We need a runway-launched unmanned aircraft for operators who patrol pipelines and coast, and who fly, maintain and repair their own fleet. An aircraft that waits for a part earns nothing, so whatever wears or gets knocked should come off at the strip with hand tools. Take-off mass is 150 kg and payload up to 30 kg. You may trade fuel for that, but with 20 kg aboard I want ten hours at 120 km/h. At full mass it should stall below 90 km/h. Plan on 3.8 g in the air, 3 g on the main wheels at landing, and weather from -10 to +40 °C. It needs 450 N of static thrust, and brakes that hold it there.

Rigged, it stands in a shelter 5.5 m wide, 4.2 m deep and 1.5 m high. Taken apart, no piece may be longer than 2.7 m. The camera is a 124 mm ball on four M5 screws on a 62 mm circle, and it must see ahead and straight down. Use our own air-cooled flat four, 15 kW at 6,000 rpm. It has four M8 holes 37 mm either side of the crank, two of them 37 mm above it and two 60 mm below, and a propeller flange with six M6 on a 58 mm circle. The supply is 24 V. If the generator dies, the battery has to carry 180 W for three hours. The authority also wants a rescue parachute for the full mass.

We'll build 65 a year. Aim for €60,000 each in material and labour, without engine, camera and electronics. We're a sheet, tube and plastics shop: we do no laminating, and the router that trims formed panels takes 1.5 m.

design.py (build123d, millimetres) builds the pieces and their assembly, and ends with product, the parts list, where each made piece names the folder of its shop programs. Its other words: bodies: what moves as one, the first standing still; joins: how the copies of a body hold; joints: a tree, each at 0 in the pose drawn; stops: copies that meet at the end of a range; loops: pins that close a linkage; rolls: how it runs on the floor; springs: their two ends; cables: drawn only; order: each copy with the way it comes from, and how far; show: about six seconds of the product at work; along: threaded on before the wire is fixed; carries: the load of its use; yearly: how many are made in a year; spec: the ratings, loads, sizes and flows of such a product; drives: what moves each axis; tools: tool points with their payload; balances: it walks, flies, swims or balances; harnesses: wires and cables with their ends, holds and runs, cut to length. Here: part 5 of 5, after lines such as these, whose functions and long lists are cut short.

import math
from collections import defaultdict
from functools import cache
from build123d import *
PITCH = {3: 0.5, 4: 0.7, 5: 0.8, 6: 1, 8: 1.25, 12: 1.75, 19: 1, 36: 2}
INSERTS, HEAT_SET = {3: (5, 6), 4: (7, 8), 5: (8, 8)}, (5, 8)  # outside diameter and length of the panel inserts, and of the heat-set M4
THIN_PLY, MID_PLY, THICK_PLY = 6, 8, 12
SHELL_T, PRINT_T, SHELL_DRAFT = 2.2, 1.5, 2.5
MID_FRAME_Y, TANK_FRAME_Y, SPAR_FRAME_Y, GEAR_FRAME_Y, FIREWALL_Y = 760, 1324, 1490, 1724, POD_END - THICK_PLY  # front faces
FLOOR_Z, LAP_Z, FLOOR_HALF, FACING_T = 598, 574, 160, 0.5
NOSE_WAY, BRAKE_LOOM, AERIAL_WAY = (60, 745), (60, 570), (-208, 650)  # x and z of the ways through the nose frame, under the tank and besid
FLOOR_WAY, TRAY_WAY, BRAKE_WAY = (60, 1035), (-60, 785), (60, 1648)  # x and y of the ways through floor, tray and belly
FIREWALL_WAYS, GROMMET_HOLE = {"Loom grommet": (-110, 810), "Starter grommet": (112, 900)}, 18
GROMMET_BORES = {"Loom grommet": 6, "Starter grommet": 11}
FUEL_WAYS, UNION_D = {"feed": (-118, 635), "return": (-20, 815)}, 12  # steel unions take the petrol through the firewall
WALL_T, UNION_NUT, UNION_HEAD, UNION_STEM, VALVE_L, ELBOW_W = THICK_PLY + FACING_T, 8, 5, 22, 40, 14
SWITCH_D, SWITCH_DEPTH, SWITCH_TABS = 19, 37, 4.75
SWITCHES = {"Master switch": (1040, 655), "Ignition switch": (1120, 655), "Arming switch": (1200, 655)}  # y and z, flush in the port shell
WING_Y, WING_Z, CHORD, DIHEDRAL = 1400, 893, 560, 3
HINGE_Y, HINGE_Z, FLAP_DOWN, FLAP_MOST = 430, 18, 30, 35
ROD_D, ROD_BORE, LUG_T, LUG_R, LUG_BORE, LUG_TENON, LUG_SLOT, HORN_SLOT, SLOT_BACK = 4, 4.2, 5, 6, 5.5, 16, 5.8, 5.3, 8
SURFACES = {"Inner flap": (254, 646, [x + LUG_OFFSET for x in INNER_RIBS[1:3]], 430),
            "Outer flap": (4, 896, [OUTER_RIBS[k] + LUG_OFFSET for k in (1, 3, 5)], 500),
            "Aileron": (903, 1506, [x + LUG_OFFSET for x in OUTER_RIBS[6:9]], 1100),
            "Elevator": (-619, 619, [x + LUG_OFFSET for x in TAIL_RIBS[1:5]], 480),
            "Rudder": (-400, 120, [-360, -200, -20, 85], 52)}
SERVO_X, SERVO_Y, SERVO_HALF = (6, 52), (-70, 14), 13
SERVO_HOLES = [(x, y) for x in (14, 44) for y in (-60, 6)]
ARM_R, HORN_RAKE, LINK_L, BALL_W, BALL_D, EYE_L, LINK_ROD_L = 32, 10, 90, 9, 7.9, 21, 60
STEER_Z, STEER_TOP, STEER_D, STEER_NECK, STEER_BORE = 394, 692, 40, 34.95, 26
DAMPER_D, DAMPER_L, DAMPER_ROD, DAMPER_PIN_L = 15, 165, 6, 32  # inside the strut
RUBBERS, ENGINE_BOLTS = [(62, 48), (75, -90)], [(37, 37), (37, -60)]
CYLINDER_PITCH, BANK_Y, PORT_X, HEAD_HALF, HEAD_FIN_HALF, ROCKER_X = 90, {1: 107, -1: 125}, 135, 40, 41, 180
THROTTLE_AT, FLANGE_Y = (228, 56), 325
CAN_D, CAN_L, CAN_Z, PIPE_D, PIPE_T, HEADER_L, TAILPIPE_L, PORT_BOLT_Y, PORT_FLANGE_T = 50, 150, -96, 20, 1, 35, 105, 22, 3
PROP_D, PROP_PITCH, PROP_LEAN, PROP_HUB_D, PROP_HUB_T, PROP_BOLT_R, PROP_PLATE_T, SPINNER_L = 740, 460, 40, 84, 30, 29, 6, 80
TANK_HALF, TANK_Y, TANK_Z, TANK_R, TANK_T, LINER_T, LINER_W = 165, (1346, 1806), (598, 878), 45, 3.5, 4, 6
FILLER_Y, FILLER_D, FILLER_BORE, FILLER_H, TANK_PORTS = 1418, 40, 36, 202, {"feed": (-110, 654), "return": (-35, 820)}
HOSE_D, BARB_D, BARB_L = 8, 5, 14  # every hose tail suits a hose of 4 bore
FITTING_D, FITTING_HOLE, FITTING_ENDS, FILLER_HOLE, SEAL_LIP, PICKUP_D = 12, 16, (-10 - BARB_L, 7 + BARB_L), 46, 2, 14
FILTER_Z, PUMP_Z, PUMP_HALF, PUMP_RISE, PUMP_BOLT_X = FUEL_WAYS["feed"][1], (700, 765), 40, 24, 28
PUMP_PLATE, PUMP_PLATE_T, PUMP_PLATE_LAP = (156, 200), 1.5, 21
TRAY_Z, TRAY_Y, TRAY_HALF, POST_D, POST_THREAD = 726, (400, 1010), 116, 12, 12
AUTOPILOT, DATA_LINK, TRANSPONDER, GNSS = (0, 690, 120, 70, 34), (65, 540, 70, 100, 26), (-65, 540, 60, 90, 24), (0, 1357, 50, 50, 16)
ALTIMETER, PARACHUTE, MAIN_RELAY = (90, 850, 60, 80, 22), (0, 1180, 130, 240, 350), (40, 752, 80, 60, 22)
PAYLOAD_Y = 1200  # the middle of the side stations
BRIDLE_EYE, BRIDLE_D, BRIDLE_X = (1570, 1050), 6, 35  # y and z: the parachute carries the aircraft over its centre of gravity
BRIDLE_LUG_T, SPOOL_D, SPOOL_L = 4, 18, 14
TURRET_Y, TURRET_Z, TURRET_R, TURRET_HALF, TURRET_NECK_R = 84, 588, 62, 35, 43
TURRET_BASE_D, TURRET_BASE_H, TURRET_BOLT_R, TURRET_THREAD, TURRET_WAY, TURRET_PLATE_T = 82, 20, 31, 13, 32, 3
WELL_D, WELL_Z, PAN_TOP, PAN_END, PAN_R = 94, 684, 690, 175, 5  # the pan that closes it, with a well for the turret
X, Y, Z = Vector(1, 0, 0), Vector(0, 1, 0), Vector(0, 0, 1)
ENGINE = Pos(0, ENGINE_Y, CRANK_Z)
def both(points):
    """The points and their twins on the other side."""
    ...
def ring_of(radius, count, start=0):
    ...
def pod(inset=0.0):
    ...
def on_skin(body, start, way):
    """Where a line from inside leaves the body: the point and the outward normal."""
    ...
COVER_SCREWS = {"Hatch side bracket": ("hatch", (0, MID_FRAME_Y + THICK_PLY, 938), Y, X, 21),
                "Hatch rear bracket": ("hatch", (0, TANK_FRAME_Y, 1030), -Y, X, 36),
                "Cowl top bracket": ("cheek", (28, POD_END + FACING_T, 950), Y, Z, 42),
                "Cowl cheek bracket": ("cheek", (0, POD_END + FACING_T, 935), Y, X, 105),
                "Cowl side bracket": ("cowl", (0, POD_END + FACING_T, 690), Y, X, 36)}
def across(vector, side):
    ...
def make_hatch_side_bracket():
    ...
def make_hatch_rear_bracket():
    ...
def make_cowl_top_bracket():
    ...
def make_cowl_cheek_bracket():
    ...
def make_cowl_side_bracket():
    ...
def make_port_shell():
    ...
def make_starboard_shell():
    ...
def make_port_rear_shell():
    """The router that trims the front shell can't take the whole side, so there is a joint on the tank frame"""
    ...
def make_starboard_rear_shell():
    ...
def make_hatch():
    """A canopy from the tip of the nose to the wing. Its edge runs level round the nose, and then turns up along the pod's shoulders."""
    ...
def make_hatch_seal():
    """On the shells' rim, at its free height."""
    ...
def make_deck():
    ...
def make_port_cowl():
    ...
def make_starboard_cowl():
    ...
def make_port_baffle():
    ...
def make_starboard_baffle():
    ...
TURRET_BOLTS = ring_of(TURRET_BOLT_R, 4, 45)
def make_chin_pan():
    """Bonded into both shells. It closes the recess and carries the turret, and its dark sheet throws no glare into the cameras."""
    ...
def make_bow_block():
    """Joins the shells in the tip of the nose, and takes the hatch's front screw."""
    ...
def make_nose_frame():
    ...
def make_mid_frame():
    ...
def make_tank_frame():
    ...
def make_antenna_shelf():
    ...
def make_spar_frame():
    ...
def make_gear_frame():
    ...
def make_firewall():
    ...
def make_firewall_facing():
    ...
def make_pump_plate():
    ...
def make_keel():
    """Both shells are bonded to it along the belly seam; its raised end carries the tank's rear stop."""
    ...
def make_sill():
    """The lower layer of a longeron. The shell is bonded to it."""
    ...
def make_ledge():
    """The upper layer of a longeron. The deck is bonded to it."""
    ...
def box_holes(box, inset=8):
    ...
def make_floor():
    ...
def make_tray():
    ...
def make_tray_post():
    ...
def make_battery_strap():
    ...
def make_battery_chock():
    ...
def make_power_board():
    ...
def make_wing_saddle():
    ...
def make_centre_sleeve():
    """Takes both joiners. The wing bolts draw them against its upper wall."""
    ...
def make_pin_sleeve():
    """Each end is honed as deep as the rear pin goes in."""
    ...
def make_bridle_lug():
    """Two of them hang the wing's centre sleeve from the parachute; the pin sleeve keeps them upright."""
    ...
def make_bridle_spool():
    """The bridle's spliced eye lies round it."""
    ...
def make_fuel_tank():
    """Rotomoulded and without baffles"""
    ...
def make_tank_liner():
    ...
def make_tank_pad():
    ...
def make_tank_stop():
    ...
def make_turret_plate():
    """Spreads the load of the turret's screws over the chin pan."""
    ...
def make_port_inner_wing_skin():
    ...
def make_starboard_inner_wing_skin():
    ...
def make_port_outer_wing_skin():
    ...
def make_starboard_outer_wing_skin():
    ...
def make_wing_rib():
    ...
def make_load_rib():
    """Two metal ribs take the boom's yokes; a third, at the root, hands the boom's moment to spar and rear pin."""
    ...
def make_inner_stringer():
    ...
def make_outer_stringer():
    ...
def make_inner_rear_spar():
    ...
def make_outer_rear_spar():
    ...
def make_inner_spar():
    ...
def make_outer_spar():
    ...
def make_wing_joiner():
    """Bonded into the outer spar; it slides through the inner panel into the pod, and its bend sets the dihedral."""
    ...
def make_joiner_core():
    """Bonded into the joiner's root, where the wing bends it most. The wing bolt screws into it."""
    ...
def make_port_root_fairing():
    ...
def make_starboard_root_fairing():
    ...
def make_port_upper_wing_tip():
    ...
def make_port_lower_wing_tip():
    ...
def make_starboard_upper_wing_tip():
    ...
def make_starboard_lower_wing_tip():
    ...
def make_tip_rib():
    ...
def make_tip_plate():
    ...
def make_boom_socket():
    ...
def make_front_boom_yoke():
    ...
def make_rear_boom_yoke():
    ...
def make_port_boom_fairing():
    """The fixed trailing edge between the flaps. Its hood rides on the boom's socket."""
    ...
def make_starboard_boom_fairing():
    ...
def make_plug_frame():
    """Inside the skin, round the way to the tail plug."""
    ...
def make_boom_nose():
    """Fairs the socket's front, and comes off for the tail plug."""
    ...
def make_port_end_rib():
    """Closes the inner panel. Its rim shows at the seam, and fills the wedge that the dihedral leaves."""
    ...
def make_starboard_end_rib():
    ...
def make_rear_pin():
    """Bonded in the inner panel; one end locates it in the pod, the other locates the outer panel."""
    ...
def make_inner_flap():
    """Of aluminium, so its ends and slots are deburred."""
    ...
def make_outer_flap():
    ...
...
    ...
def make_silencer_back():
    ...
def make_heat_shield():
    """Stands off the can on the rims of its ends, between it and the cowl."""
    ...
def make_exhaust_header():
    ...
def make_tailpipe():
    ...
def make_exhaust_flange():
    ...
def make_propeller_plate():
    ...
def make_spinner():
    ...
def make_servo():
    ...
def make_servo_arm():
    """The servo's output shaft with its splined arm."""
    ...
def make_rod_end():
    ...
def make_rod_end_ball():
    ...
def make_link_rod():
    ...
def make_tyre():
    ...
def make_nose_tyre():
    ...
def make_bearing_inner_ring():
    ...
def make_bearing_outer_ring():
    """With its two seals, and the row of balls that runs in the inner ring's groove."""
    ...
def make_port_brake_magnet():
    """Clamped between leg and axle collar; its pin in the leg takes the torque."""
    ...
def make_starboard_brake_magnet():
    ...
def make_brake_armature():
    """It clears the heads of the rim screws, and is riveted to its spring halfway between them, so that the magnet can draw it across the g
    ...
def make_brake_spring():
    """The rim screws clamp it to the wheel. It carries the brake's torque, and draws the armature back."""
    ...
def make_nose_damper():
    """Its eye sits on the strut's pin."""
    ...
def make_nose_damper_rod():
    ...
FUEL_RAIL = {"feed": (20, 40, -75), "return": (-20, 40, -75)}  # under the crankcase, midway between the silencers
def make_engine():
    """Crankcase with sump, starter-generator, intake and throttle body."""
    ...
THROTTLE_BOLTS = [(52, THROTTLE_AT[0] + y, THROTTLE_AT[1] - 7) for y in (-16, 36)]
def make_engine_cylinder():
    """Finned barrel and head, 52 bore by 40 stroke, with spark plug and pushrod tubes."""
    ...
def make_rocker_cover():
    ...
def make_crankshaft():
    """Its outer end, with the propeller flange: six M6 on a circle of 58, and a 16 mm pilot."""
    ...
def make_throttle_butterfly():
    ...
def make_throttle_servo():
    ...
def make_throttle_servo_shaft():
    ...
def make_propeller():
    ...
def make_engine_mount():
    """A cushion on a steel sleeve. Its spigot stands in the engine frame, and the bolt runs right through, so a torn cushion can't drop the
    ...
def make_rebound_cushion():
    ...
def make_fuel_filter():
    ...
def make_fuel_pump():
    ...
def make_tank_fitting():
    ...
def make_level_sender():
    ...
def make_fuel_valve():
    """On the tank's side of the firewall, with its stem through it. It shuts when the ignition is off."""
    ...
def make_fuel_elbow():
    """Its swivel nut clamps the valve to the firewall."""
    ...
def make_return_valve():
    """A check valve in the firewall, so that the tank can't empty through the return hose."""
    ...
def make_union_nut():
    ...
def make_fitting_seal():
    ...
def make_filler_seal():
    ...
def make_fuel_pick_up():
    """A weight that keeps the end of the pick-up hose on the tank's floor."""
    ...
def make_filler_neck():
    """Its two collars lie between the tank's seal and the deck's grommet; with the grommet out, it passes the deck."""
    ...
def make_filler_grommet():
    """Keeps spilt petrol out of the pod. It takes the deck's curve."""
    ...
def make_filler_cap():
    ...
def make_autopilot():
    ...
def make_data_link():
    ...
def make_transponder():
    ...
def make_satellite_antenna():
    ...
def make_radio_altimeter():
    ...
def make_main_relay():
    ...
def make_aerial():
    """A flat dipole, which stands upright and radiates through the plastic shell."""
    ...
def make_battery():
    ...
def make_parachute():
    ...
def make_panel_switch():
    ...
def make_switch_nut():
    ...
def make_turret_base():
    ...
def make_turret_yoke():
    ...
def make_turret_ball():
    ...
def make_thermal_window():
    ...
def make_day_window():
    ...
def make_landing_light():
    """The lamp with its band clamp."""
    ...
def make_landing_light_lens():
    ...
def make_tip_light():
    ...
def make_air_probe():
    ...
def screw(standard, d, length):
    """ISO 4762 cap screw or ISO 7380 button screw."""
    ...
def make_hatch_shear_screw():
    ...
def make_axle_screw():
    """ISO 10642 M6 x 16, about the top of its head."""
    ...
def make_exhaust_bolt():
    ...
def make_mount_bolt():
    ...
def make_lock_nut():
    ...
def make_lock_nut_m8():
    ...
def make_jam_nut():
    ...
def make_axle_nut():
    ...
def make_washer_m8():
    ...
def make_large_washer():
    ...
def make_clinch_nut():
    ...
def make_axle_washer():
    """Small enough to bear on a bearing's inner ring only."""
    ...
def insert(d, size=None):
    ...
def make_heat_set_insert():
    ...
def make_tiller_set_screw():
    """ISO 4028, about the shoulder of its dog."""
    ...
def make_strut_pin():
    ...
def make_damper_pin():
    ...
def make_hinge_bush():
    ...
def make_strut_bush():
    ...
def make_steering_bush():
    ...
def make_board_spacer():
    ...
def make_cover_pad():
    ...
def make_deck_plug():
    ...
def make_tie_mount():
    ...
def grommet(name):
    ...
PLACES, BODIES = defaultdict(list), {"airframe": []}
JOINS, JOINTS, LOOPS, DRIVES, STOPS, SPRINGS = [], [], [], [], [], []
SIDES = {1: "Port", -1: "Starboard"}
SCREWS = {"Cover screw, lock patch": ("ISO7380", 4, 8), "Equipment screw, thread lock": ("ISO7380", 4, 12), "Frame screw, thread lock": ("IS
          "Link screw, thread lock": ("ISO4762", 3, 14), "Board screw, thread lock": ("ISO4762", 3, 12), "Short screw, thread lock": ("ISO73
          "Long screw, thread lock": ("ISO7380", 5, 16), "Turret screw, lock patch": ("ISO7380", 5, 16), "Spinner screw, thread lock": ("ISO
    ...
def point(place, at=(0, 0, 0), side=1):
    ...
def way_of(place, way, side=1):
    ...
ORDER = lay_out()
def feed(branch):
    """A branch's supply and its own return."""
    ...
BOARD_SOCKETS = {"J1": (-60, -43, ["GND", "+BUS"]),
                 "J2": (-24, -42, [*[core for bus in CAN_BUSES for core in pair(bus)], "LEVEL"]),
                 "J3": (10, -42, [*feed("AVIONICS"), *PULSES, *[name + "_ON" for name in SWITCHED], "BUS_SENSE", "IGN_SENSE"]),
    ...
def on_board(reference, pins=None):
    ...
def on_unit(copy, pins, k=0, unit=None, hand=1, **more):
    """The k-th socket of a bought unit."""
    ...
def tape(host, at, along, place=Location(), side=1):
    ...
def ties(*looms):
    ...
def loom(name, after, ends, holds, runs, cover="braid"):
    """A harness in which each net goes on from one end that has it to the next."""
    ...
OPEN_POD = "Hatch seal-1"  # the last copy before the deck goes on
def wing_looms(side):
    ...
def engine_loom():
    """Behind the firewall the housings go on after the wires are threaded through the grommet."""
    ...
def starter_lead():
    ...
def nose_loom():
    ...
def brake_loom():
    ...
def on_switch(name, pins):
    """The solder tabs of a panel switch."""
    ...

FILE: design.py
def leads():
    """The short leads on and round the tray."""
    def lead(name, first, second, *run, holds=None, after="@tray"):
        return loom(name + " lead", after, {"a": first, "b": second}, holds or {}, [["a", *run, "b"]], "twisted")

    def serial(unit, branch, k, *run):
        pins = [*feed(branch), branch + "_OUT", branch + "_IN"]
        return lead(unit, on_unit("Autopilot-1", pins, k, keyed="lead length"), on_unit(unit + "-1", pins), *run)

    relay, battery, bus, master = "Main relay-1", feed("BATTERY")[::-1], feed("BUS")[::-1], ["MASTER_OUT", "MASTER_IN"]
    floor = {f"g{k}": tape("Floor-1", (150, y, FLOOR_Z + 1.5), Y) for k, y in enumerate((820, 960), 1)}
    chute = {"board": on_board("J9"), "key": on_switch("Arming switch", ["+CHUTE", "+FIRE", "CHUTE_SW"]), "igniter": on_unit("Parachute-1", ["+FIRE", "CHUTE_SW"])}
    canister = {"y": tape("Parachute-1", (15, PARACHUTE[1] - PARACHUTE[3] / 2 - 2, 770), X), "g": tape("Parachute-1", (PARACHUTE[2] / 2 + 2, 1150, 750), Y)}
    return [lead("Battery", on_unit(relay, battery, keyed="gender"), on_unit("Battery-1", battery), 81, after=relay),
            lead("Bus", on_board("J1", bus), on_unit(relay, bus, 2), 250, [*TRAY_WAY, TRAY_Z + 25], [*TRAY_WAY, TRAY_Z - 15]),
            lead("Master", on_unit(relay, master, 3), on_switch("Master switch", master), 150, "g1", 145, "g2", 125, holds=floor, after=relay),
            lead("Autopilot", on_board("J3"), on_unit("Autopilot-1", BOARD_SOCKETS["J3"][2]), 140),
            lead("Data", on_board("J2"), on_unit("Autopilot-1", BOARD_SOCKETS["J2"][2], 4), 150),
            loom("Parachute lead", "@tray", chute, canister, [["board", 160, "y", 150, "g", 200, "key"], ["y", 60, "igniter"]], "twisted"),
            lead("Stop", on_board("J7"), on_switch("Ignition switch", ["+ENGINE", "+IGN"]), 115, "t1", 200, holds=ties("stop")),
            serial("Data link", "LINK", 1, 60), serial("Transponder", "SQUAWK", 2, 65),
            serial("Radio altimeter", "HEIGHT", 3, 270, [TRAY_HALF, 700, TRAY_Z + 22], [TRAY_HALF + 15, 740, TRAY_Z - 20])]


def aerial_leads():
    def coax(name, after, radio, k, aerial, holds, *run):
        ends = {"a": on_unit(radio, [], k, after="@tray"), "b": on_unit(aerial, [])}
        return {**loom(name + " lead", after, ends, holds, [["a", *run, "b"]], None), "cables": [{"kind": "RG316 coax", "d": 2.5, "from": "a", "to": "b", "amps": 0.02}]}

    def along_shell(z, *stations):
        spots = [on_skin(pod(SHELL_T), (0, y, z), -X) for y in stations]
        return {f"g{k}": {**tape("Starboard shell-1", at - normal * 1.5, Y), "after": OPEN_POD} for k, (at, normal) in enumerate(spots, 1)}

    x, z = AERIAL_WAY
    bedded = {name: {**tape(name + " frame-1", (x, y + THICK_PLY / 2, z - 6), Y), "by": "glue"}
              for name, y in (("Tank", TANK_FRAME_Y), ("Spar", SPAR_FRAME_Y), ("Gear", GEAR_FRAME_Y))}
    up_frame = {f"f{k}": tape("Tank frame-1", (u, TANK_FRAME_Y - 1.5, v), Z) for k, (u, v) in enumerate(((-178, 770), (-97, 945)), 1)}
    return [coax("Link aerial", "@tray", "Data link-1", 2, "Aerial-1", {}, 120),
            coax("Antenna", OPEN_POD, "Autopilot-1", 5, "Satellite antenna-1", {**along_shell(710, 880, 1050, 1220), **up_frame},
                 300, [-150, MID_FRAME_Y + THICK_PLY / 2, 720], "g1", 175, "g2", 175, "g3", 150, "f1", 205, "f2", 155),
            coax("Transponder aerial", "@starboard longeron", "Transponder-1", 1, "Aerial-2", {**along_shell(z, 720, 880, 1030, 1180), **bedded},
                 215, [-140, 660, 735], "g1", 195, [-168, MID_FRAME_Y + THICK_PLY / 2, z], "g2", 155, "g3", 155, "g4", 158, "Tank", 170, "Spar", 238, "Gear", 260)]


def fuel_hoses():
    """Pick-up, shut-off valve, filter, main pump, standby pump, injection rail, check valve, and back to the tank. Behind the firewall they wear a fire sleeve."""
    def tail(copy, at, way):
        piece, number = copy.rsplit("-", 1)
        place = PLACES[piece][int(number) - 1]
        return {"on": copy, "by": "fitting", "at": point(place, at), "out": way_of(place, way), **({"after": "@engine"} if piece == "Engine" else {})}

    def hose(name, first, second, *run, sleeved=True, after=OPEN_POD):
        return {"name": name + " hose", "after": after, "ends": {"a": first, "b": second},
                "runs": [{"via": ["a", *run, "b"], "cover": "red sleeve"} if sleeved else ["a", *run, "b"]],
                "cables": [{"kind": f"braided FKM fuel injection hose {HOSE_D}x4, 10 bar, with ear clamps", "d": HOSE_D, "from": "a", "to": "b"}]}

    filter_, main, standby = ({side: tail(copy, (side * (PUMP_HALF + BARB_L), PUMP_RISE, 0), X * side) for side in SIDES} for copy in ("Fuel filter-1", "Fuel pump-1", "Fuel pump-2"))
    rail = {key: tail("Engine-1", Vector(at) - Z * BARB_L, -Z) for key, at in FUEL_RAIL.items()}
    inner, outer = (Z * end for end in FITTING_ENDS)
    return [hose("Pick-up", tail("Fuel pick-up-1", (0, 0, 0), Z), tail("Tank fitting-1", inner, -Z), 109, sleeved=False, after="Tank fitting-1"),
            hose("Tank", tail("Tank fitting-1", outer, Z), tail("Fuel valve-1", -Z * (VALVE_L + BARB_L), -Z), 78, sleeved=False),
            hose("Feed", tail("Fuel elbow-1", (ELBOW_W / 2 + 1 + BARB_L, 0, PUMP_PLATE_T + PUMP_RISE), X), filter_[-1], 42),
            hose("Filter", filter_[1], main[1], 118), hose("Pump", main[-1], standby[-1], 118), hose("Pressure", standby[1], rail["feed"], 190),
            hose("Return", rail["return"], tail("Return valve-1", Z * (UNION_HEAD + BARB_L), Z), 95),
            hose("Spill", tail("Return valve-1", -Z * (UNION_STEM + BARB_L), -Z), tail("Tank fitting-2", outer, Z), 108, sleeved=False)]


HARNESSES = [*wing_looms(1), *wing_looms(-1), engine_loom(), starter_lead(), nose_loom(), brake_loom(), *leads(), *aerial_leads(), *fuel_hoses()]


def copies(piece, part):
    return [place * part for place in PLACES[piece]]


if __name__ == "__main__":
    assembly = Compound(children=[
        PLACES["Keel"][0] * make_keel(),  # Keel-1
        PLACES["Nose frame"][0] * make_nose_frame(),  # Nose frame-1
        PLACES["Mid frame"][0] * make_mid_frame(),  # Mid frame-1
        PLACES["Tank frame"][0] * make_tank_frame(),  # Tank frame-1
        PLACES["Spar frame"][0] * make_spar_frame(),  # Spar frame-1
        PLACES["Gear frame"][0] * make_gear_frame(),  # Gear frame-1
        PLACES["Firewall"][0] * make_firewall(),  # Firewall-1
        PLACES["Firewall facing"][0] * make_firewall_facing(),  # Firewall facing-1
        PLACES["Floor"][0] * make_floor(),  # Floor-1
        PLACES["Fuel tank"][0] * make_fuel_tank(),  # Fuel tank-1
        PLACES["Antenna shelf"][0] * make_antenna_shelf(),  # Antenna shelf-1
        PLACES["Deck"][0] * make_deck(),  # Deck-1
        PLACES["Port shell"][0] * make_port_shell(),  # Port shell-1
        PLACES["Starboard shell"][0] * make_starboard_shell(),  # Starboard shell-1
        PLACES["Port rear shell"][0] * make_port_rear_shell(),  # Port rear shell-1
        PLACES["Starboard rear shell"][0] * make_starboard_rear_shell(),  # Starboard rear shell-1
        *copies("Sill", make_sill()),  # Sill
        *copies("Ledge", make_ledge()),  # Ledge
        PLACES["Chin pan"][0] * make_chin_pan(),  # Chin pan-1
        PLACES["Bow block"][0] * make_bow_block(),  # Bow block-1
        PLACES["Hatch seal"][0] * make_hatch_seal(),  # Hatch seal-1
        *copies("Tank pad", make_tank_pad()),  # Tank pad
        PLACES["Tank stop"][0] * make_tank_stop(),  # Tank stop-1
        *copies("Tank liner", make_tank_liner()),  # Tank liner
        *copies("Wing saddle", make_wing_saddle()),  # Wing saddle
        PLACES["Centre sleeve"][0] * make_centre_sleeve(),  # Centre sleeve-1
        PLACES["Pin sleeve"][0] * make_pin_sleeve(),  # Pin sleeve-1
        PLACES["Gear hardpoint"][0] * make_gear_hardpoint(),  # Gear hardpoint-1
        *copies("Gear bearer", make_gear_bearer()),  # Gear bearer
        PLACES["Port root fairing"][0] * make_port_root_fairing(),  # Port root fairing-1
        PLACES["Starboard root fairing"][0] * make_starboard_root_fairing(),  # Starboard root fairing-1
        *copies("Aerial", make_aerial()),  # Aerial
        PLACES["Satellite antenna"][0] * make_satellite_antenna(),  # Satellite antenna-1
        PLACES["Seat backing"][0] * make_seat_backing(),  # Seat backing-1
        PLACES["Filler grommet"][0] * make_filler_grommet(),  # Filler grommet-1
        *copies("Fitting seal", make_fitting_seal()),  # Fitting seal
        PLACES["Filler seal"][0] * make_filler_seal(),  # Filler seal-1
        *copies("Tank fitting", make_tank_fitting()),  # Tank fitting
        PLACES["Level sender"][0] * make_level_sender(),  # Level sender-1
        PLACES["Filler neck"][0] * make_filler_neck(),  # Filler neck-1
        PLACES["Fuel pick-up"][0] * make_fuel_pick_up(),  # Fuel pick-up-1
        *copies("Cover pad", make_cover_pad()),  # Cover pad
        *copies("Clinch nut", make_clinch_nut()),  # Clinch nut
        *copies("Cover screw, lock patch", screw(*SCREWS["Cover screw, lock patch"])),  # Cover screw, lock patch
        *copies("Hatch shear screw, self-locking", make_hatch_shear_screw()),  # Hatch shear screw, self-locking
        *copies("Hatch side bracket", make_hatch_side_bracket()),  # Hatch side bracket
        *copies("Hatch rear bracket", make_hatch_rear_bracket()),  # Hatch rear bracket
        *copies("Cowl top bracket", make_cowl_top_bracket()),  # Cowl top bracket
        *copies("Cowl cheek bracket", make_cowl_cheek_bracket()),  # Cowl cheek bracket
        *copies("Cowl side bracket", make_cowl_side_bracket()),  # Cowl side bracket
        *copies("Insert M5", insert(5)),  # Insert M5
        *copies("Insert M4", insert(4)),  # Insert M4
        *copies("Battery chock", make_battery_chock()),  # Battery chock
        *copies("Tie mount", make_tie_mount()),  # Tie mount
        *copies("Tray post", make_tray_post()),  # Tray post
        *copies("Long screw, thread lock", screw(*SCREWS["Long screw, thread lock"])),  # Long screw, thread lock
        *copies("Bridle lug", make_bridle_lug()),  # Bridle lug
        PLACES["Bridle spool"][0] * make_bridle_spool(),  # Bridle spool-1
        PLACES["Bridle bolt"][0] * screw(*SCREWS["Bridle bolt"]),  # Bridle bolt-1
        *copies("Lock nut M8", make_lock_nut_m8()),  # Lock nut M8
        *copies("Mount plate", make_mount_plate()),  # Mount plate
        PLACES["Fuel filter"][0] * make_fuel_filter(),  # Fuel filter-1
        *copies("Fuel pump", make_fuel_pump()),  # Fuel pump
        PLACES["Pump plate"][0] * make_pump_plate(),  # Pump plate-1
        PLACES["Fuel valve"][0] * make_fuel_valve(),  # Fuel valve-1
        PLACES["Fuel elbow"][0] * make_fuel_elbow(),  # Fuel elbow-1
        PLACES["Return valve"][0] * make_return_valve(),  # Return valve-1
        PLACES["Union nut, thread lock"][0] * make_union_nut(),  # Union nut, thread lock-1
        PLACES["Loom grommet"][0] * grommet("Loom grommet"),  # Loom grommet-1
        PLACES["Starter grommet"][0] * grommet("Starter grommet"),  # Starter grommet-1
        *copies("Frame screw, thread lock", screw(*SCREWS["Frame screw, thread lock"])),  # Frame screw, thread lock
        *copies("Mount bolt, thread lock", make_mount_bolt()),  # Mount bolt, thread lock
        *copies("Engine mount", make_engine_mount()),  # Engine mount
        PLACES["Master switch"][0] * make_panel_switch(),  # Master switch-1
        *copies("Switch nut", make_switch_nut()),  # Switch nut
        PLACES["Ignition switch"][0] * make_panel_switch(),  # Ignition switch-1
        PLACES["Arming switch"][0] * make_panel_switch(),  # Arming switch-1
        PLACES["Filler cap"][0] * make_filler_cap(),  # Filler cap-1
        *copies("Leg spacer", make_leg_spacer()),  # Leg spacer
        PLACES["Port main leg"][0] * make_port_main_leg(),  # Port main leg-1
        PLACES["Starboard main leg"][0] * make_starboard_main_leg(),  # Starboard main leg-1
        PLACES["Leg clamp"][0] * make_leg_clamp(),  # Leg clamp-1
        *copies("Washer M8", make_washer_m8()),  # Washer M8
        *copies("Inner leg bolt, thread lock", screw(*SCREWS["Inner leg bolt, thread lock"])),  # Inner leg bolt, thread lock
        *copies("Outer leg bolt, thread lock", screw(*SCREWS["Outer leg bolt, thread lock"])),  # Outer leg bolt, thread lock
        PLACES["Port brake magnet"][0] * make_port_brake_magnet(),  # Port brake magnet-1
        *copies("Stub axle", make_stub_axle()),  # Stub axle
        *copies("Axle washer", make_axle_washer()),  # Axle washer
        *copies("Axle nut", make_axle_nut()),  # Axle nut
        *copies("Wheel hub", make_wheel_hub()),  # Wheel hub
        *copies("Bearing outer ring", make_bearing_outer_ring()),  # Bearing outer ring
        *copies("Bearing inner ring", make_bearing_inner_ring()),  # Bearing inner ring
        *copies("Bearing spacer", make_bearing_spacer()),  # Bearing spacer
        *copies("Tyre", make_tyre()),  # Tyre
        *copies("Rim flange", make_rim_flange()),  # Rim flange
        *copies("Brake armature", make_brake_armature()),  # Brake armature
        *copies("Brake spring", make_brake_spring()),  # Brake spring
        PLACES["Starboard brake magnet"][0] * make_starboard_brake_magnet(),  # Starboard brake magnet-1
        *copies("Steering seat", make_steering_seat()),  # Steering seat
        *copies("Steering bush", make_steering_bush()),  # Steering bush
        PLACES["Steering tube"][0] * make_steering_tube(),  # Steering tube-1
        PLACES["Tiller"][0] * make_tiller(),  # Tiller-1
        PLACES["Landing light"][0] * make_landing_light(),  # Landing light-1
        PLACES["Landing light lens"][0] * make_landing_light_lens(),  # Landing light lens-1
        *copies("Strut bush", make_strut_bush()),  # Strut bush
        PLACES["Tiller set screw, thread lock"][0] * make_tiller_set_screw(),  # Tiller set screw, thread lock-1
        PLACES["Nose strut"][0] * make_nose_strut(),  # Nose strut-1
        PLACES["Nose spring"][0] * make_nose_spring(),  # Nose spring-1
        PLACES["Nose fork"][0] * make_nose_fork(),  # Nose fork-1
        PLACES["Nose tyre"][0] * make_nose_tyre(),  # Nose tyre-1
        *copies("Axle screw, thread lock", make_axle_screw()),  # Axle screw, thread lock
        *copies("Strut pin", make_strut_pin()),  # Strut pin
        PLACES["Nose damper"][0] * make_nose_damper(),  # Nose damper-1
        PLACES["Nose damper rod"][0] * make_nose_damper_rod(),  # Nose damper rod-1
        PLACES["Damper pin"][0] * make_damper_pin(),  # Damper pin-1
        *copies("Servo", make_servo()),  # Servo
        *copies("Servo arm", make_servo_arm()),  # Servo arm
        *copies("Rod end", make_rod_end()),  # Rod end
        *copies("Rod end ball", make_rod_end_ball()),  # Rod end ball
        *copies("Link rod", make_link_rod()),  # Link rod
        *copies("Jam nut", make_jam_nut()),  # Jam nut
        *copies("Link screw, thread lock", screw(*SCREWS["Link screw, thread lock"])),  # Link screw, thread lock
        PLACES["Short axle spacer"][0] * make_short_axle_spacer(),  # Short axle spacer-1
        PLACES["Long axle spacer"][0] * make_long_axle_spacer(),  # Long axle spacer-1
        *copies("Seat bolt, thread lock", screw(*SCREWS["Seat bolt, thread lock"])),  # Seat bolt, thread lock
        *copies("Short screw, thread lock", screw(*SCREWS["Short screw, thread lock"])),  # Short screw, thread lock
        PLACES["Nose axle"][0] * make_nose_axle(),  # Nose axle-1
        PLACES["Tray"][0] * make_tray(),  # Tray-1
        PLACES["Power board"][0] * make_power_board(),  # Power board-1
        *copies("Insert M3", insert(3)),  # Insert M3
        PLACES["Autopilot"][0] * make_autopilot(),  # Autopilot-1
        PLACES["Data link"][0] * make_data_link(),  # Data link-1
        PLACES["Transponder"][0] * make_transponder(),  # Transponder-1
        *copies("Equipment screw, thread lock", screw(*SCREWS["Equipment screw, thread lock"])),  # Equipment screw, thread lock
        *copies("Board spacer", make_board_spacer()),  # Board spacer
        *copies("Board screw, thread lock", screw(*SCREWS["Board screw, thread lock"])),  # Board screw, thread lock
        PLACES["Battery"][0] * make_battery(),  # Battery-1
        *copies("Battery strap", make_battery_strap()),  # Battery strap
        PLACES["Parachute"][0] * make_parachute(),  # Parachute-1
        PLACES["Radio altimeter"][0] * make_radio_altimeter(),  # Radio altimeter-1
        PLACES["Main relay"][0] * make_main_relay(),  # Main relay-1
        *copies("Case screw, thread lock", screw(*SCREWS["Case screw, thread lock"])),  # Case screw, thread lock
        PLACES["Engine"][0] * make_engine(),  # Engine-1
        PLACES["Crankshaft"][0] * make_crankshaft(),  # Crankshaft-1
        PLACES["Throttle butterfly"][0] * make_throttle_butterfly(),  # Throttle butterfly-1
        *copies("Engine cylinder", make_engine_cylinder()),  # Engine cylinder
        *copies("Rocker cover", make_rocker_cover()),  # Rocker cover
        PLACES["Throttle servo"][0] * make_throttle_servo(),  # Throttle servo-1
        PLACES["Throttle servo shaft"][0] * make_throttle_servo_shaft(),  # Throttle servo shaft-1
        PLACES["Engine frame"][0] * make_engine_frame(),  # Engine frame-1
        *copies("Engine bolt, thread lock", screw(*SCREWS["Engine bolt, thread lock"])),  # Engine bolt, thread lock
        *copies("Throttle screw, thread lock", screw(*SCREWS["Throttle screw, thread lock"])),  # Throttle screw, thread lock
        *copies("Silencer can", make_silencer_can()),  # Silencer can
        *copies("Silencer front", make_silencer_front()),  # Silencer front
        *copies("Silencer back", make_silencer_back()),  # Silencer back
        *copies("Tailpipe", make_tailpipe()),  # Tailpipe
        *copies("Exhaust header", make_exhaust_header()),  # Exhaust header
        *copies("Exhaust flange", make_exhaust_flange()),  # Exhaust flange
        *copies("Heat shield", make_heat_shield()),  # Heat shield
        *copies("Exhaust bolt, lock wire", make_exhaust_bolt()),  # Exhaust bolt, lock wire
        *copies("Rebound cushion", make_rebound_cushion()),  # Rebound cushion
        *copies("Large washer", make_large_washer()),  # Large washer
        PLACES["Port cowl"][0] * make_port_cowl(),  # Port cowl-1
        PLACES["Port baffle"][0] * make_port_baffle(),  # Port baffle-1
        PLACES["Starboard cowl"][0] * make_starboard_cowl(),  # Starboard cowl-1
        PLACES["Starboard baffle"][0] * make_starboard_baffle(),  # Starboard baffle-1
        PLACES["Propeller"][0] * make_propeller(),  # Propeller-1
        PLACES["Propeller plate"][0] * make_propeller_plate(),  # Propeller plate-1
        *copies("Propeller bolt, thread lock", screw(*SCREWS["Propeller bolt, thread lock"])),  # Propeller bolt, thread lock
        PLACES["Spinner"][0] * make_spinner(),  # Spinner-1
        PLACES["Spinner screw, thread lock"][0] * screw(*SCREWS["Spinner screw, thread lock"]),  # Spinner screw, thread lock-1
        PLACES["Turret base"][0] * make_turret_base(),  # Turret base-1
        PLACES["Turret yoke"][0] * make_turret_yoke(),  # Turret yoke-1
        PLACES["Turret ball"][0] * make_turret_ball(),  # Turret ball-1
        PLACES["Thermal window"][0] * make_thermal_window(),  # Thermal window-1
        PLACES["Day window"][0] * make_day_window(),  # Day window-1
        PLACES["Turret plate"][0] * make_turret_plate(),  # Turret plate-1
        *copies("Turret screw, lock patch", screw(*SCREWS["Turret screw, lock patch"])),  # Turret screw, lock patch
        *copies("Inner spar", make_inner_spar()),  # Inner spar
        *copies("Inner rear spar", make_inner_rear_spar()),  # Inner rear spar
        *copies("Load rib", make_load_rib()),  # Load rib
        *copies("Wing rib", make_wing_rib()),  # Wing rib
        PLACES["Port inner wing skin"][0] * make_port_inner_wing_skin(),  # Port inner wing skin-1
        PLACES["Port boom fairing"][0] * make_port_boom_fairing(),  # Port boom fairing-1
        PLACES["Port end rib"][0] * make_port_end_rib(),  # Port end rib-1
        *copies("Rear pin", make_rear_pin()),  # Rear pin
        *copies("Boom socket", make_boom_socket()),  # Boom socket
        *copies("Plug frame", make_plug_frame()),  # Plug frame
        *copies("Front boom yoke", make_front_boom_yoke()),  # Front boom yoke

        *copies("Rear boom yoke", make_rear_boom_yoke()),  # Rear boom yoke
        *copies("Inner flap", make_inner_flap()),  # Inner flap
        *copies("Inner flap rod", make_inner_flap_rod()),  # Inner flap rod
        *copies("Surface horn", make_surface_horn()),  # Surface horn
        *copies("Surface end cap", make_surface_end_cap()),  # Surface end cap
        *copies("Hinge bush", make_hinge_bush()),  # Hinge bush
        *copies("Hinge lug", make_hinge_lug()),  # Hinge lug
        *copies("Servo frame", make_servo_frame()),  # Servo frame
        *copies("Servo cover", make_servo_cover()),  # Servo cover
        *copies("Inner stringer", make_inner_stringer()),  # Inner stringer
        PLACES["Starboard inner wing skin"][0] * make_starboard_inner_wing_skin(),  # Starboard inner wing skin-1
        PLACES["Starboard boom fairing"][0] * make_starboard_boom_fairing(),  # Starboard boom fairing-1
        PLACES["Starboard end rib"][0] * make_starboard_end_rib(),  # Starboard end rib-1
        PLACES["Tailplane spar"][0] * make_tailplane_spar(),  # Tailplane spar-1
        PLACES["Tailplane rear spar"][0] * make_tailplane_rear_spar(),  # Tailplane rear spar-1
        *copies("Tailplane rib", make_tailplane_rib()),  # Tailplane rib
        PLACES["Tailplane skin"][0] * make_tailplane_skin(),  # Tailplane skin-1
        PLACES["Elevator"][0] * make_elevator(),  # Elevator-1
        PLACES["Elevator rod"][0] * make_elevator_rod(),  # Elevator rod-1
        PLACES["Port tail fitting"][0] * make_port_tail_fitting(),  # Port tail fitting-1
        PLACES["Port lower fin"][0] * make_port_lower_fin(),  # Port lower fin-1
        *copies("Fin post", make_fin_post()),  # Fin post
        *copies("Fin spar", make_fin_spar()),  # Fin spar
        *copies("Port fin skin", make_port_fin_skin()),  # Port fin skin
        *copies("Starboard fin skin", make_starboard_fin_skin()),  # Starboard fin skin
        *copies("Boom", make_boom()),  # Boom
        *copies("Boom plug", make_boom_plug()),  # Boom plug
        *copies("Rudder", make_rudder()),  # Rudder
        *copies("Rudder rod", make_rudder_rod()),  # Rudder rod
        *copies("Rudder horn", make_rudder_horn()),  # Rudder horn
        *copies("Rudder end cap", make_rudder_end_cap()),  # Rudder end cap
        *copies("Heat-set insert", make_heat_set_insert()),  # Heat-set insert
        *copies("Tail bolt", screw(*SCREWS["Tail bolt"])),  # Tail bolt
        *copies("Lock nut", make_lock_nut()),  # Lock nut
        *copies("Boom screw, lock patch", screw(*SCREWS["Boom screw, lock patch"])),  # Boom screw, lock patch
        *copies("Boom nose", make_boom_nose()),  # Boom nose
        PLACES["Starboard tail fitting"][0] * make_starboard_tail_fitting(),  # Starboard tail fitting-1
        PLACES["Starboard lower fin"][0] * make_starboard_lower_fin(),  # Starboard lower fin-1
        *copies("Outer spar", make_outer_spar()),  # Outer spar
        *copies("Outer rear spar", make_outer_rear_spar()),  # Outer rear spar
        PLACES["Port outer wing skin"][0] * make_port_outer_wing_skin(),  # Port outer wing skin-1
        PLACES["Port upper wing tip"][0] * make_port_upper_wing_tip(),  # Port upper wing tip-1
        PLACES["Port lower wing tip"][0] * make_port_lower_wing_tip(),  # Port lower wing tip-1
        *copies("Tip rib", make_tip_rib()),  # Tip rib
        *copies("Tip plate", make_tip_plate()),  # Tip plate
        *copies("Wing joiner", make_wing_joiner()),  # Wing joiner
        PLACES["Port tip light"][0] * make_tip_light(),  # Port tip light-1
        *copies("Joiner core", make_joiner_core()),  # Joiner core
        PLACES["Air probe"][0] * make_air_probe(),  # Air probe-1
        *copies("Outer flap", make_outer_flap()),  # Outer flap
        *copies("Outer flap rod", make_outer_flap_rod()),  # Outer flap rod
        *copies("Aileron", make_aileron()),  # Aileron
        *copies("Aileron rod", make_aileron_rod()),  # Aileron rod
        *copies("Outer stringer", make_outer_stringer()),  # Outer stringer
        *copies("Wing bolt, lock patch", screw(*SCREWS["Wing bolt, lock patch"])),  # Wing bolt, lock patch
        *copies("Deck plug", make_deck_plug()),  # Deck plug
        PLACES["Starboard outer wing skin"][0] * make_starboard_outer_wing_skin(),  # Starboard outer wing skin-1
        PLACES["Starboard upper wing tip"][0] * make_starboard_upper_wing_tip(),  # Starboard upper wing tip-1
        PLACES["Starboard lower wing tip"][0] * make_starboard_lower_wing_tip(),  # Starboard lower wing tip-1
        PLACES["Starboard tip light"][0] * make_tip_light(),  # Starboard tip light-1
        PLACES["Hatch"][0] * make_hatch(),  # Hatch-1
    ])

# ---------------------------------------------------------------- Product

SILVER, RED, PLY = "#c3c7cc paint", "#b3121f paint", "plywood"
AL, AL_HARD, AL_SHEET, STAINLESS = "aluminium 6061-T6", "aluminium 7075-T6", "aluminium 5052-H32", "stainless steel 304"


def handed(*names):
    return [f"{hand} {name}" for name in names for hand in SIDES.values()]


MADE = [("PET", SILVER, ["Hatch", "Deck", *handed("shell", "rear shell", "root fairing")]),  # proof against petrol
        ("PC", SILVER, [*list(SURFACES)[1:], "Surface end cap", "Rudder end cap", *handed("fin skin")]),
        ("PPSU", "#c3c7cc plastic", handed("cowl")),
        ("PPSU", "black plastic", handed("baffle")),
        ("aluminium 6063-T6", SILVER, ["Inner flap"]),
        ("ASA", "dark grey plastic", ["Chin pan"]),
        ("PA12", SILVER, [*handed("boom fairing", "end rib", "tail fitting", "lower fin"), "Boom nose", "Fin post", "Spinner"]),
        ("PA12", "white plastic", ["Bow block"]),
        ("PC", RED, ["Tip plate", *handed("upper wing tip", "lower wing tip")]),
        ("HDPE", "white plastic", ["Fuel tank"]),
        ("foam", "black foam", ["Tank liner", "Tank pad"]),
        (PLY, PLY, ["Keel", "Nose frame", "Mid frame", "Tank frame", "Spar frame", "Gear frame", "Firewall", "Sill", "Floor", "Tray", "Wing saddle", "Wing rib",
                    "Battery chock", "Tip rib", "Inner rear spar", "Outer rear spar", "Tailplane rib", "Tailplane rear spar", "Ledge", "Tank stop", "Antenna shelf", "Fin spar"]),
        ("spruce", "spruce", ["Inner stringer", "Outer stringer"]),
        (AL, SILVER, [*handed("inner wing skin", "outer wing skin"), "Tailplane skin", "Boom", "Boom socket", "Servo cover"]),
        (AL, "aluminium", ["Servo frame", "Hinge lug", "Surface horn", "Rudder horn", "Load rib", "Tailplane spar", "Turret plate", "Tray post", "Leg spacer",
                           "Bearing spacer", "Short axle spacer", "Long axle spacer", "Steering seat", "Tiller", "Engine frame", "Propeller plate",
                           "Wheel hub", "Rim flange", "Front boom yoke", "Rear boom yoke", "Boom plug", "Plug frame", "Bridle spool", "Mount plate"]),
        (AL_HARD, "aluminium", ["Centre sleeve", "Pin sleeve", "Wing joiner", "Joiner core", "Inner spar", "Outer spar", "Rear pin", *handed("main leg"),
                                "Gear hardpoint", "Gear bearer", "Leg clamp", "Steering tube", "Seat backing", "Bridle lug"]),
        (AL_HARD, "dark grey paint", ["Nose fork"]),
        (AL_SHEET, "aluminium", ["Battery strap"]),
        (STAINLESS, "stainless steel", [*COVER_SCREWS, *[name + " rod" for name in SURFACES], "Firewall facing",
                                        "Pump plate", "Silencer can", "Silencer front", "Silencer back", "Exhaust header", "Exhaust flange", "Tailpipe", "Heat shield"]),
        ("spring steel", SILVER, ["Nose spring"]),
        ("alloy steel 42CrMo4", "zinc steel", ["Stub axle", "Nose axle"]),
        ("alloy steel 42CrMo4", "chrome", ["Nose strut"]),
        ("FR4", "green plastic", ["Power board"])]
PIECES = {name: {"folder": name.lower().replace(" ", "_"), "material": material, "finish": finish} for material, finish, names in MADE for name in names}
for name in (*handed("inner wing skin", "outer wing skin"), "Tailplane skin"):
    PIECES[name]["flexible"] = True  # open wraps of thin sheet, until they are bonded


def thread(d, at, way, length, male=False):
    return {"male": male, "d": d, "pitch": PITCH[d], "from": list(Vector(at)), "to": list(Vector(at) + way * length)}


def bought(name, sold_as, material, finish, grams, threads=()):
    PIECES[name] = {"bought": sold_as, "material": material, "finish": finish, "grams": grams, **({"threads": threads} if threads else {})}


PIECES.update({name: {"bought": f"{standard} M{d}x{length}", "finish": "zinc steel" if d > 5 else "stainless steel"}  # from M6 up, class 10.9
               for name, (standard, d, length) in SCREWS.items()})
PIECES.update({name: {"bought": size} for name, size in {
    "Lock nut": "ISO7040 M6", "Lock nut M8": "ISO7040 M8", "Jam nut": "ISO4032 M3", "Axle nut": "ISO7040 M12", "Washer M8": "ISO7089 M8",
    "Exhaust bolt, lock wire": "ISO4017 M5x12", "Mount bolt, thread lock": "ISO4017 M8x80", "Strut pin": f"ISO2338 6x{STEER_D}", "Damper pin": f"ISO2338 6x{DAMPER_PIN_L}",
    "Link rod": f"ROD M3x{LINK_ROD_L}", "Axle screw, thread lock": "ISO10642 M6x16",
    "Heat-set insert": f"INSERT M4x{HEAT_SET[1]}"}.items()})

SERVO = "brushless servo 24 V, steel gears 300:1, with encoder, sealed, 8 N m rated, 14 N m peak"
THROTTLE_SERVO = "brushless servo 24 V with encoder, sealed, 1 N m rated, 2 N m peak"
FLAT_FOUR = "petrol engine, air-cooled four-stroke flat four, 340 cc, 15 kW at 6000 rpm, with injection and 28 V starter-generator"
GIMBAL = "stabilised day and infrared camera gimbal 124 mm, 24 V, pan and tilt motors with encoders, slip ring"
ROD_END, LAMP, BLACK = "female rod end M3, bore 3, 2.4 kN, with two 1.5 mm ball spacers", "LED landing light 24 V 20 W with band clamp 40", "black paint"
bought("Servo", SERVO, "aluminium", BLACK, 370, [thread(4, (x, y, side * SERVO_HALF), -Z * side, 9) for x, y in SERVO_HOLES for side in SIDES])
bought("Servo arm", SERVO, "aluminium", "aluminium", 20, [thread(3, (-LUG_T / 2, 0, -ARM_R), X, LUG_T)])
bought("Throttle servo", THROTTLE_SERVO, "aluminium", BLACK, 70)
bought("Throttle servo shaft", THROTTLE_SERVO, "stainless steel", "stainless steel", 8)
bought("Rod end", ROD_END, "stainless steel", "stainless steel", 4.5, [thread(3, (0, EYE_L, 0), -Y, 10)])
bought("Rod end ball", ROD_END, "stainless steel", "chrome", 1.7)
bought("Engine", FLAT_FOUR, "aluminium", "aluminium", 7800,
       [thread(8, (x, 0, z), Y, 16) for x, z in both(ENGINE_BOLTS)] + [thread(4, Vector(at) - Z * 3, -Z, 7) for at in THROTTLE_BOLTS])
bought("Engine cylinder", FLAT_FOUR, "aluminium", "dark grey paint", 1150, [thread(5, (PORT_X, side * PORT_BOLT_Y, -HEAD_HALF), Z, 12) for side in SIDES])
bought("Rocker cover", FLAT_FOUR, "aluminium", RED, 70)
bought("Crankshaft", FLAT_FOUR, "steel", "zinc steel", 1000, [thread(6, (x, y, 0), -Z, 12) for x, y in ring_of(PROP_BOLT_R, 6)])
bought("Throttle butterfly", FLAT_FOUR, "stainless steel", "stainless steel", 11)
bought("Propeller", "two-blade carbon pusher propeller 29 x 18 inch", "carbon fibre", BLACK, 420)
bought("Engine mount", "centre-bonded silicone mount 40 x 30 with spigot 18 and flanged steel sleeve for M8", "silicone", "black rubber", 75)
bought("Rebound cushion", "silicone rebound ring 12 x 26 x 10", "silicone", "black rubber", 5)
PUMP_THREADS = [thread(4, (side * PUMP_BOLT_X, 0, 0), Y, 10) for side in SIDES]
bought("Fuel pump", "in-line fuel pump 24 V 20 W, 3 bar, with bypass check valve", "aluminium", "aluminium", 240, PUMP_THREADS)
bought("Fuel filter", "in-line fuel filter 40 micron with water drain", "aluminium", "aluminium", 110, PUMP_THREADS)
bought("Fuel valve", "solenoid fuel valve 24 V 6 W, normally closed, with steel bulkhead stem M12", "stainless steel", "stainless steel", 170,
       [thread(UNION_D, (0, 0, 0), Z, WALL_T + UNION_NUT, male=True)])
bought("Fuel elbow", "steel hose elbow with self-locking swivel nut M12", "stainless steel", "stainless steel", 35, [thread(UNION_D, (0, 0, 0), Z, UNION_NUT + 3)])
bought("Return valve", "steel bulkhead check valve M12 with two hose tails", "stainless steel", "stainless steel", 30, [thread(UNION_D, (0, 0, 0), -Z, UNION_STEM, male=True)])
bought("Union nut, thread lock", "thin nut ISO 4035 M12", "stainless steel", "stainless steel", 8, [thread(UNION_D, (0, 0, 0), Z, 6)])
bought("Level sender", "hydrostatic fuel level sender 24 V, 0 to 5 V out, push-in stem 12 mm", "aluminium", "aluminium", 20)
bought("Filler grommet", "FKM grommet, hole 50, bore 40", "rubber FKM", "grey plastic", 7)
bought("Tank fitting", "barbed push-in tank fitting 12 mm with two hose tails and ear clamps", "aluminium", "aluminium", 8)
bought("Fitting seal", "FKM tank grommet, hole 16, stem 12", "rubber FKM", "black rubber", 1.6)
bought("Filler seal", "FKM tank grommet, hole 46, stem 40", "rubber FKM", "black rubber", 8)
bought("Fuel pick-up", "weighted fuel pick-up 14 mm with strainer and hose tail", "stainless steel", "stainless steel", 26)
bought("Filler neck", "filler neck 40 mm", "aluminium", "aluminium", 145, [thread(FILLER_BORE, (0, 0, FILLER_H), -Z, 14)])
bought("Filler cap", "filler cap M36 x 2 with FKM seal and roll-over vent valve", "aluminium", "aluminium", 42, [thread(FILLER_BORE, (0, 0, 0), -Z, 10, male=True)])
WHEEL_BEARING = "sealed deep groove ball bearing 6002-2RS, 15 x 32 x 9"
bought("Bearing inner ring", WHEEL_BEARING, "bearing steel 100Cr6", "chrome", 9)
bought("Bearing outer ring", WHEEL_BEARING, "bearing steel 100Cr6", "chrome", 22)
bought("Tyre", "ribbed aircraft tyre 215 x 70 for a 4 inch rim, air-filled, sidewall valve", "rubber", "black rubber", 650)
bought("Nose tyre", "ribbed aircraft tyre 200 x 60 for a 4 inch rim, air-filled, sidewall valve", "rubber", "black rubber", 540)
for hand in SIDES.values():
    bought(f"{hand} brake magnet", f"electromagnetic brake magnet 100 mm, 24 V 20 W, 30 N m, {hand.lower()} socket", "steel", BLACK, 500)
ARMATURE, DAMPER = "brake armature 100 x 4 with riveted flat return spring", "hydraulic damper 15 mm with two eyes, stroke 60, 800 N at 2 m/s"
bought("Brake armature", ARMATURE, "steel", "zinc steel", 155)
bought("Brake spring", ARMATURE, "spring steel", "blackened steel", 20)
bought("Nose damper", DAMPER, "steel", BLACK, 100)
bought("Nose damper rod", DAMPER, "steel", "chrome", 26)
bought("Hatch seal", "self-adhesive silicone foam strip 2 x 2, 2.9 m", "foam", "light grey plastic", 5)
bought("Clinch nut", "self-clinching nut M4 for stainless sheet, age-hardened A286", "stainless steel", "stainless steel", 0.65, [thread(4, (0, 0, 2), -Z, 2.9)])
bought("Large washer", "large washer ISO 7093 M8, 8.4 x 24 x 2", "stainless steel", "stainless steel", 6.2)
bought("Tiller set screw, thread lock", "dog point set screw ISO 4028 M6 x 12", "stainless steel", "stainless steel", 1.7, [thread(6, (0, 0, 0), Z, 8.8, male=True)])
# The parachute's charge shears these five and throws the hatch off.
bought("Hatch shear screw, self-locking", "nylon flanged button screw M4 x 10", "PA6", "grey plastic", 0.25, [thread(4, (0, 0, 0), -Z, 10, male=True)])
bought("Deck plug", "silicone blanking plug for a 20 mm hole", "silicone", "grey plastic", 1.5)
bought("Axle washer", "support washer 15 x 20 x 2", "stainless steel", "stainless steel", 2)
bought("Hinge bush", "wrapped bush 4 x 5.5 x 4, PTFE lined", "steel", "zinc steel", 0.3)
bought("Strut bush", "wrapped bush 25 x 28 x 20, PTFE lined", "steel", "zinc steel", 18)
bought("Steering bush", "flanged plastic bush 35 x 39 x 26", "acetal (POM)", "dark grey plastic", 10)
bought("Board spacer", "aluminium spacer 3.2 x 6 x 6", "aluminium", "aluminium", 0.3)
for d in INSERTS:
    bought(f"Insert M{d}", f"bonded panel insert M{d}, knurled", "brass", "brass", 0.08 * d * d, [thread(d, (0, 0, 0), -Z, INSERTS[d][1])])
bought("Tie mount", "adhesive cable tie mount 19 x 19", "PA6", "black plastic", 0.8)
bought("Cover pad", "self-adhesive silicone washer 4.2 x 12 x 0.7", "silicone", "black rubber", 0.08)
for name, bore in GROMMET_BORES.items():
    bought(name, f"silicone firewall grommet, hole {GROMMET_HOLE}, bore {bore}", "silicone", "black rubber", 4)
for name, box, sold_as, finish, grams in (
        ("Autopilot", AUTOPILOT, "autopilot 24 V 10 W with inertial unit, satellite receiver and three CAN ports", RED, 380),
        ("Data link", DATA_LINK, "data link radio 900 MHz and 5.8 GHz, 24 V 25 W", "dark grey paint", 330),
        ("Transponder", TRANSPONDER, "Mode S transponder with ADS-B, 24 V 10 W", "#23508c paint", 190)):
    bought(name, sold_as, "aluminium", finish, grams, [thread(4, (x, y, 0), Z, 9) for x, y in box_holes((0, 0, *box[2:]))])
bought("Satellite antenna", "active GNSS patch antenna, self-adhesive", "aluminium", "white plastic", 70)
bought("Aerial", "wideband flat dipole 0.8 to 6 GHz with SMA socket, self-adhesive", "ABS", "black plastic", 20)
bought("Main relay", "solid-state battery relay 24 V 100 A with soft start, outputs fused 60 A and 25 A", "aluminium", BLACK, 220)
bought("Radio altimeter", "radio altimeter 24 V 5 W", "aluminium", BLACK, 160)
bought("Battery", "lithium-ion battery 25.2 V 30 Ah (750 Wh), 70 A, with protection, charge control and thermistor", "ABS", "#23508c plastic", 4750)
bought("Parachute", "rescue parachute for 150 kg in its canister, electrically fired, with 6 mm aramid bridle (30 kN) and hatch lanyard", "fabric", "#d9641e paint", 5000)
for name, sold_as in zip(SWITCHES, ("panel key switch 19 mm, flush, sealed, on-off", "panel push button 19 mm, latching, flush, 5 A, engine stop",
                                    "panel key switch 19 mm, flush, sealed, changeover, 5 A")):
    bought(name, sold_as, STAINLESS, "stainless steel", 25, [thread(SWITCH_D, (0, 0, 0), -Z, 16, male=True)])
bought("Switch nut", "panel nut M19 x 1", "brass", "nickel", 4.2, [thread(SWITCH_D, (0, 0, 0), Z, 3)])
bought("Turret base", GIMBAL, "aluminium", "dark grey paint", 350, [thread(5, (x, y, WELL_Z - TURRET_Z), -Z, TURRET_THREAD) for x, y in TURRET_BOLTS])
bought("Turret yoke", GIMBAL, "aluminium", "light grey paint", 450)
bought("Turret ball", GIMBAL, "aluminium", "light grey paint", 1100)
bought("Thermal window", GIMBAL, "glass", BLACK, 8)
bought("Day window", GIMBAL, "glass", BLACK, 10)
bought("Landing light", LAMP, "aluminium", "aluminium", 150)
bought("Landing light lens", LAMP, "glass", "white plastic", 25)
bought("Port tip light", "LED position light 24 V 3 W, red", "PC", "#ff2a2a plastic", 35)
bought("Starboard tip light", "LED position light 24 V 3 W, green", "PC", "#22d060 plastic", 35)
bought("Air probe", "pitot-static probe with airspeed sensor, 24 V", "aluminium", "aluminium", 55)


# The parachute's bridle leaves by the hatch's notch, lies taped along the deck, and goes down to its spool. A lanyard keeps the thrown hatch from the propeller
CANISTER_MOUTH = Vector(BRIDLE_X, PARACHUTE[1] + PARACHUTE[3] / 2 - 30, FLOOR_Z + PARACHUTE[4])
ON_DECK = [on_skin(pod(), (x, y, WING_Z), Z)[0] + Z * (BRIDLE_D / 2 + 0.5) for x, y in ((BRIDLE_X, TANK_FRAME_Y - 4), (BRIDLE_X, FILLER_Y + 20), (0, BRIDLE_EYE[0]))]
BRIDLE = [CANISTER_MOUTH, ON_DECK[0] - Z * 25, ON_DECK[0] - Z * 5, ON_DECK[0] + Y * 10 + Z, ON_DECK[1], ON_DECK[2] - Y * 10, ON_DECK[2] - Z * 5,
          Vector(0, *BRIDLE_EYE) + Z * SPOOL_D / 2]
LANYARD = [across(CANISTER_MOUTH, -1), on_skin(pod(SHELL_T), (-BRIDLE_X, PARACHUTE[1], WING_Z), Z)[0]]

FEED_MOUTH, RETURN_MOUTH = (point(place, (0, 0, FITTING_ENDS[1] - 2)) for place in PLACES["Tank fitting"])
FLOWS = [{"of": "petrol", "in": mouth, "out": FEED_MOUTH, "bore": 3} for mouth in ([0, FILLER_Y, TANK_Z[1] + FILLER_H - 20], RETURN_MOUTH)]
FLOWS += [{"of": "exhaust gas", "in": point(header, (0, 0, HEADER_L - 4)), "out": point(PLACES["Tailpipe"][k // 2], (0, 0, TAILPIPE_L - 4)), "bore": 16}
          for k, header in enumerate(PLACES["Exhaust header"])]
LOADS = [{"on": "Crankshaft-1", "newtons": 450, "way": list(-Y), "at": point(ENGINE, (0, FLANGE_Y, 0))}]  # static thrust


def surfaces_at(flaps=0, roll=0, pitch=0, yaw=0):
    moves = {f"{hand.lower()} {name}": value for hand in SIDES.values() for name, value in (("inner flap", flaps), ("outer flap", flaps), ("rudder", yaw))}
    return {**moves, "port aileron": roll, "starboard aileron": -roll, "elevator": pitch, "steering": yaw}


product = {
    "name": "Twin-boom fixed-wing unmanned aircraft",
    "yearly": 65,
    "pieces": PIECES,
    "bodies": BODIES,
    "joins": JOINS,
    "joints": JOINTS,
    "loops": LOOPS,
    "drives": DRIVES,
    "stops": STOPS,
    "springs": SPRINGS,
    "rolls": {"along": [0, -1, 0], "wheels": [["port wheel", "Tyre-1"], ["starboard wheel", "Tyre-2"], ["nose wheel", "Nose tyre-1"]]},
    "balances": True,  # it flies
    "carries": [{"on": ["Floor-1"], "newtons": 295}, {"on": ["Fuel tank-1"], "newtons": 265}],  # at most 30 kg of payload and 27 kg of fuel, not both at once
    "tools": [{"on": "Floor-1", "at": [0, PAYLOAD_Y, FLOOR_Z], "payload_kg": 30}],
    "cables": [{"d": d, "finish": SILVER, "through": [["airframe", list(at)] for at in cord]} for d, cord in ((BRIDLE_D, BRIDLE), (3, LANYARD))],
    "harnesses": HARNESSES,
    "order": ORDER,
    "show": [{"light": True, "seconds": 0.3},
             {"move": {**surfaces_at(0, 15, 25, 25), "propeller": 720, "turret pan": 70, "turret tilt": 40}, "seconds": 1.3},
             {"move": {**surfaces_at(0, -15, -20, -25), "propeller": 1440, "turret pan": -70, "turret tilt": 80}, "seconds": 1.3},
             {"move": {**surfaces_at(15), "propeller": 2520, "throttle": 40, "turret pan": 0, "turret tilt": 0}, "seconds": 1.1},
             {"move": {**surfaces_at(FLAP_DOWN, pitch=12), "propeller": 6120, "throttle": 80, "roll": 1200, "turret tilt": 30}, "seconds": 2}],
    # 150 kg at take-off, less 27 kg of fuel and 28 kg of payload beside the turret. The hours are the battery's alone.
    "spec": {"size": [4850, 3650, 1250], "grams": 95000, "volts": 24, "watts": 180, "run_hours": 3, "use": "vehicle, outdoor",
             "flows": FLOWS, "loads": LOADS},
}
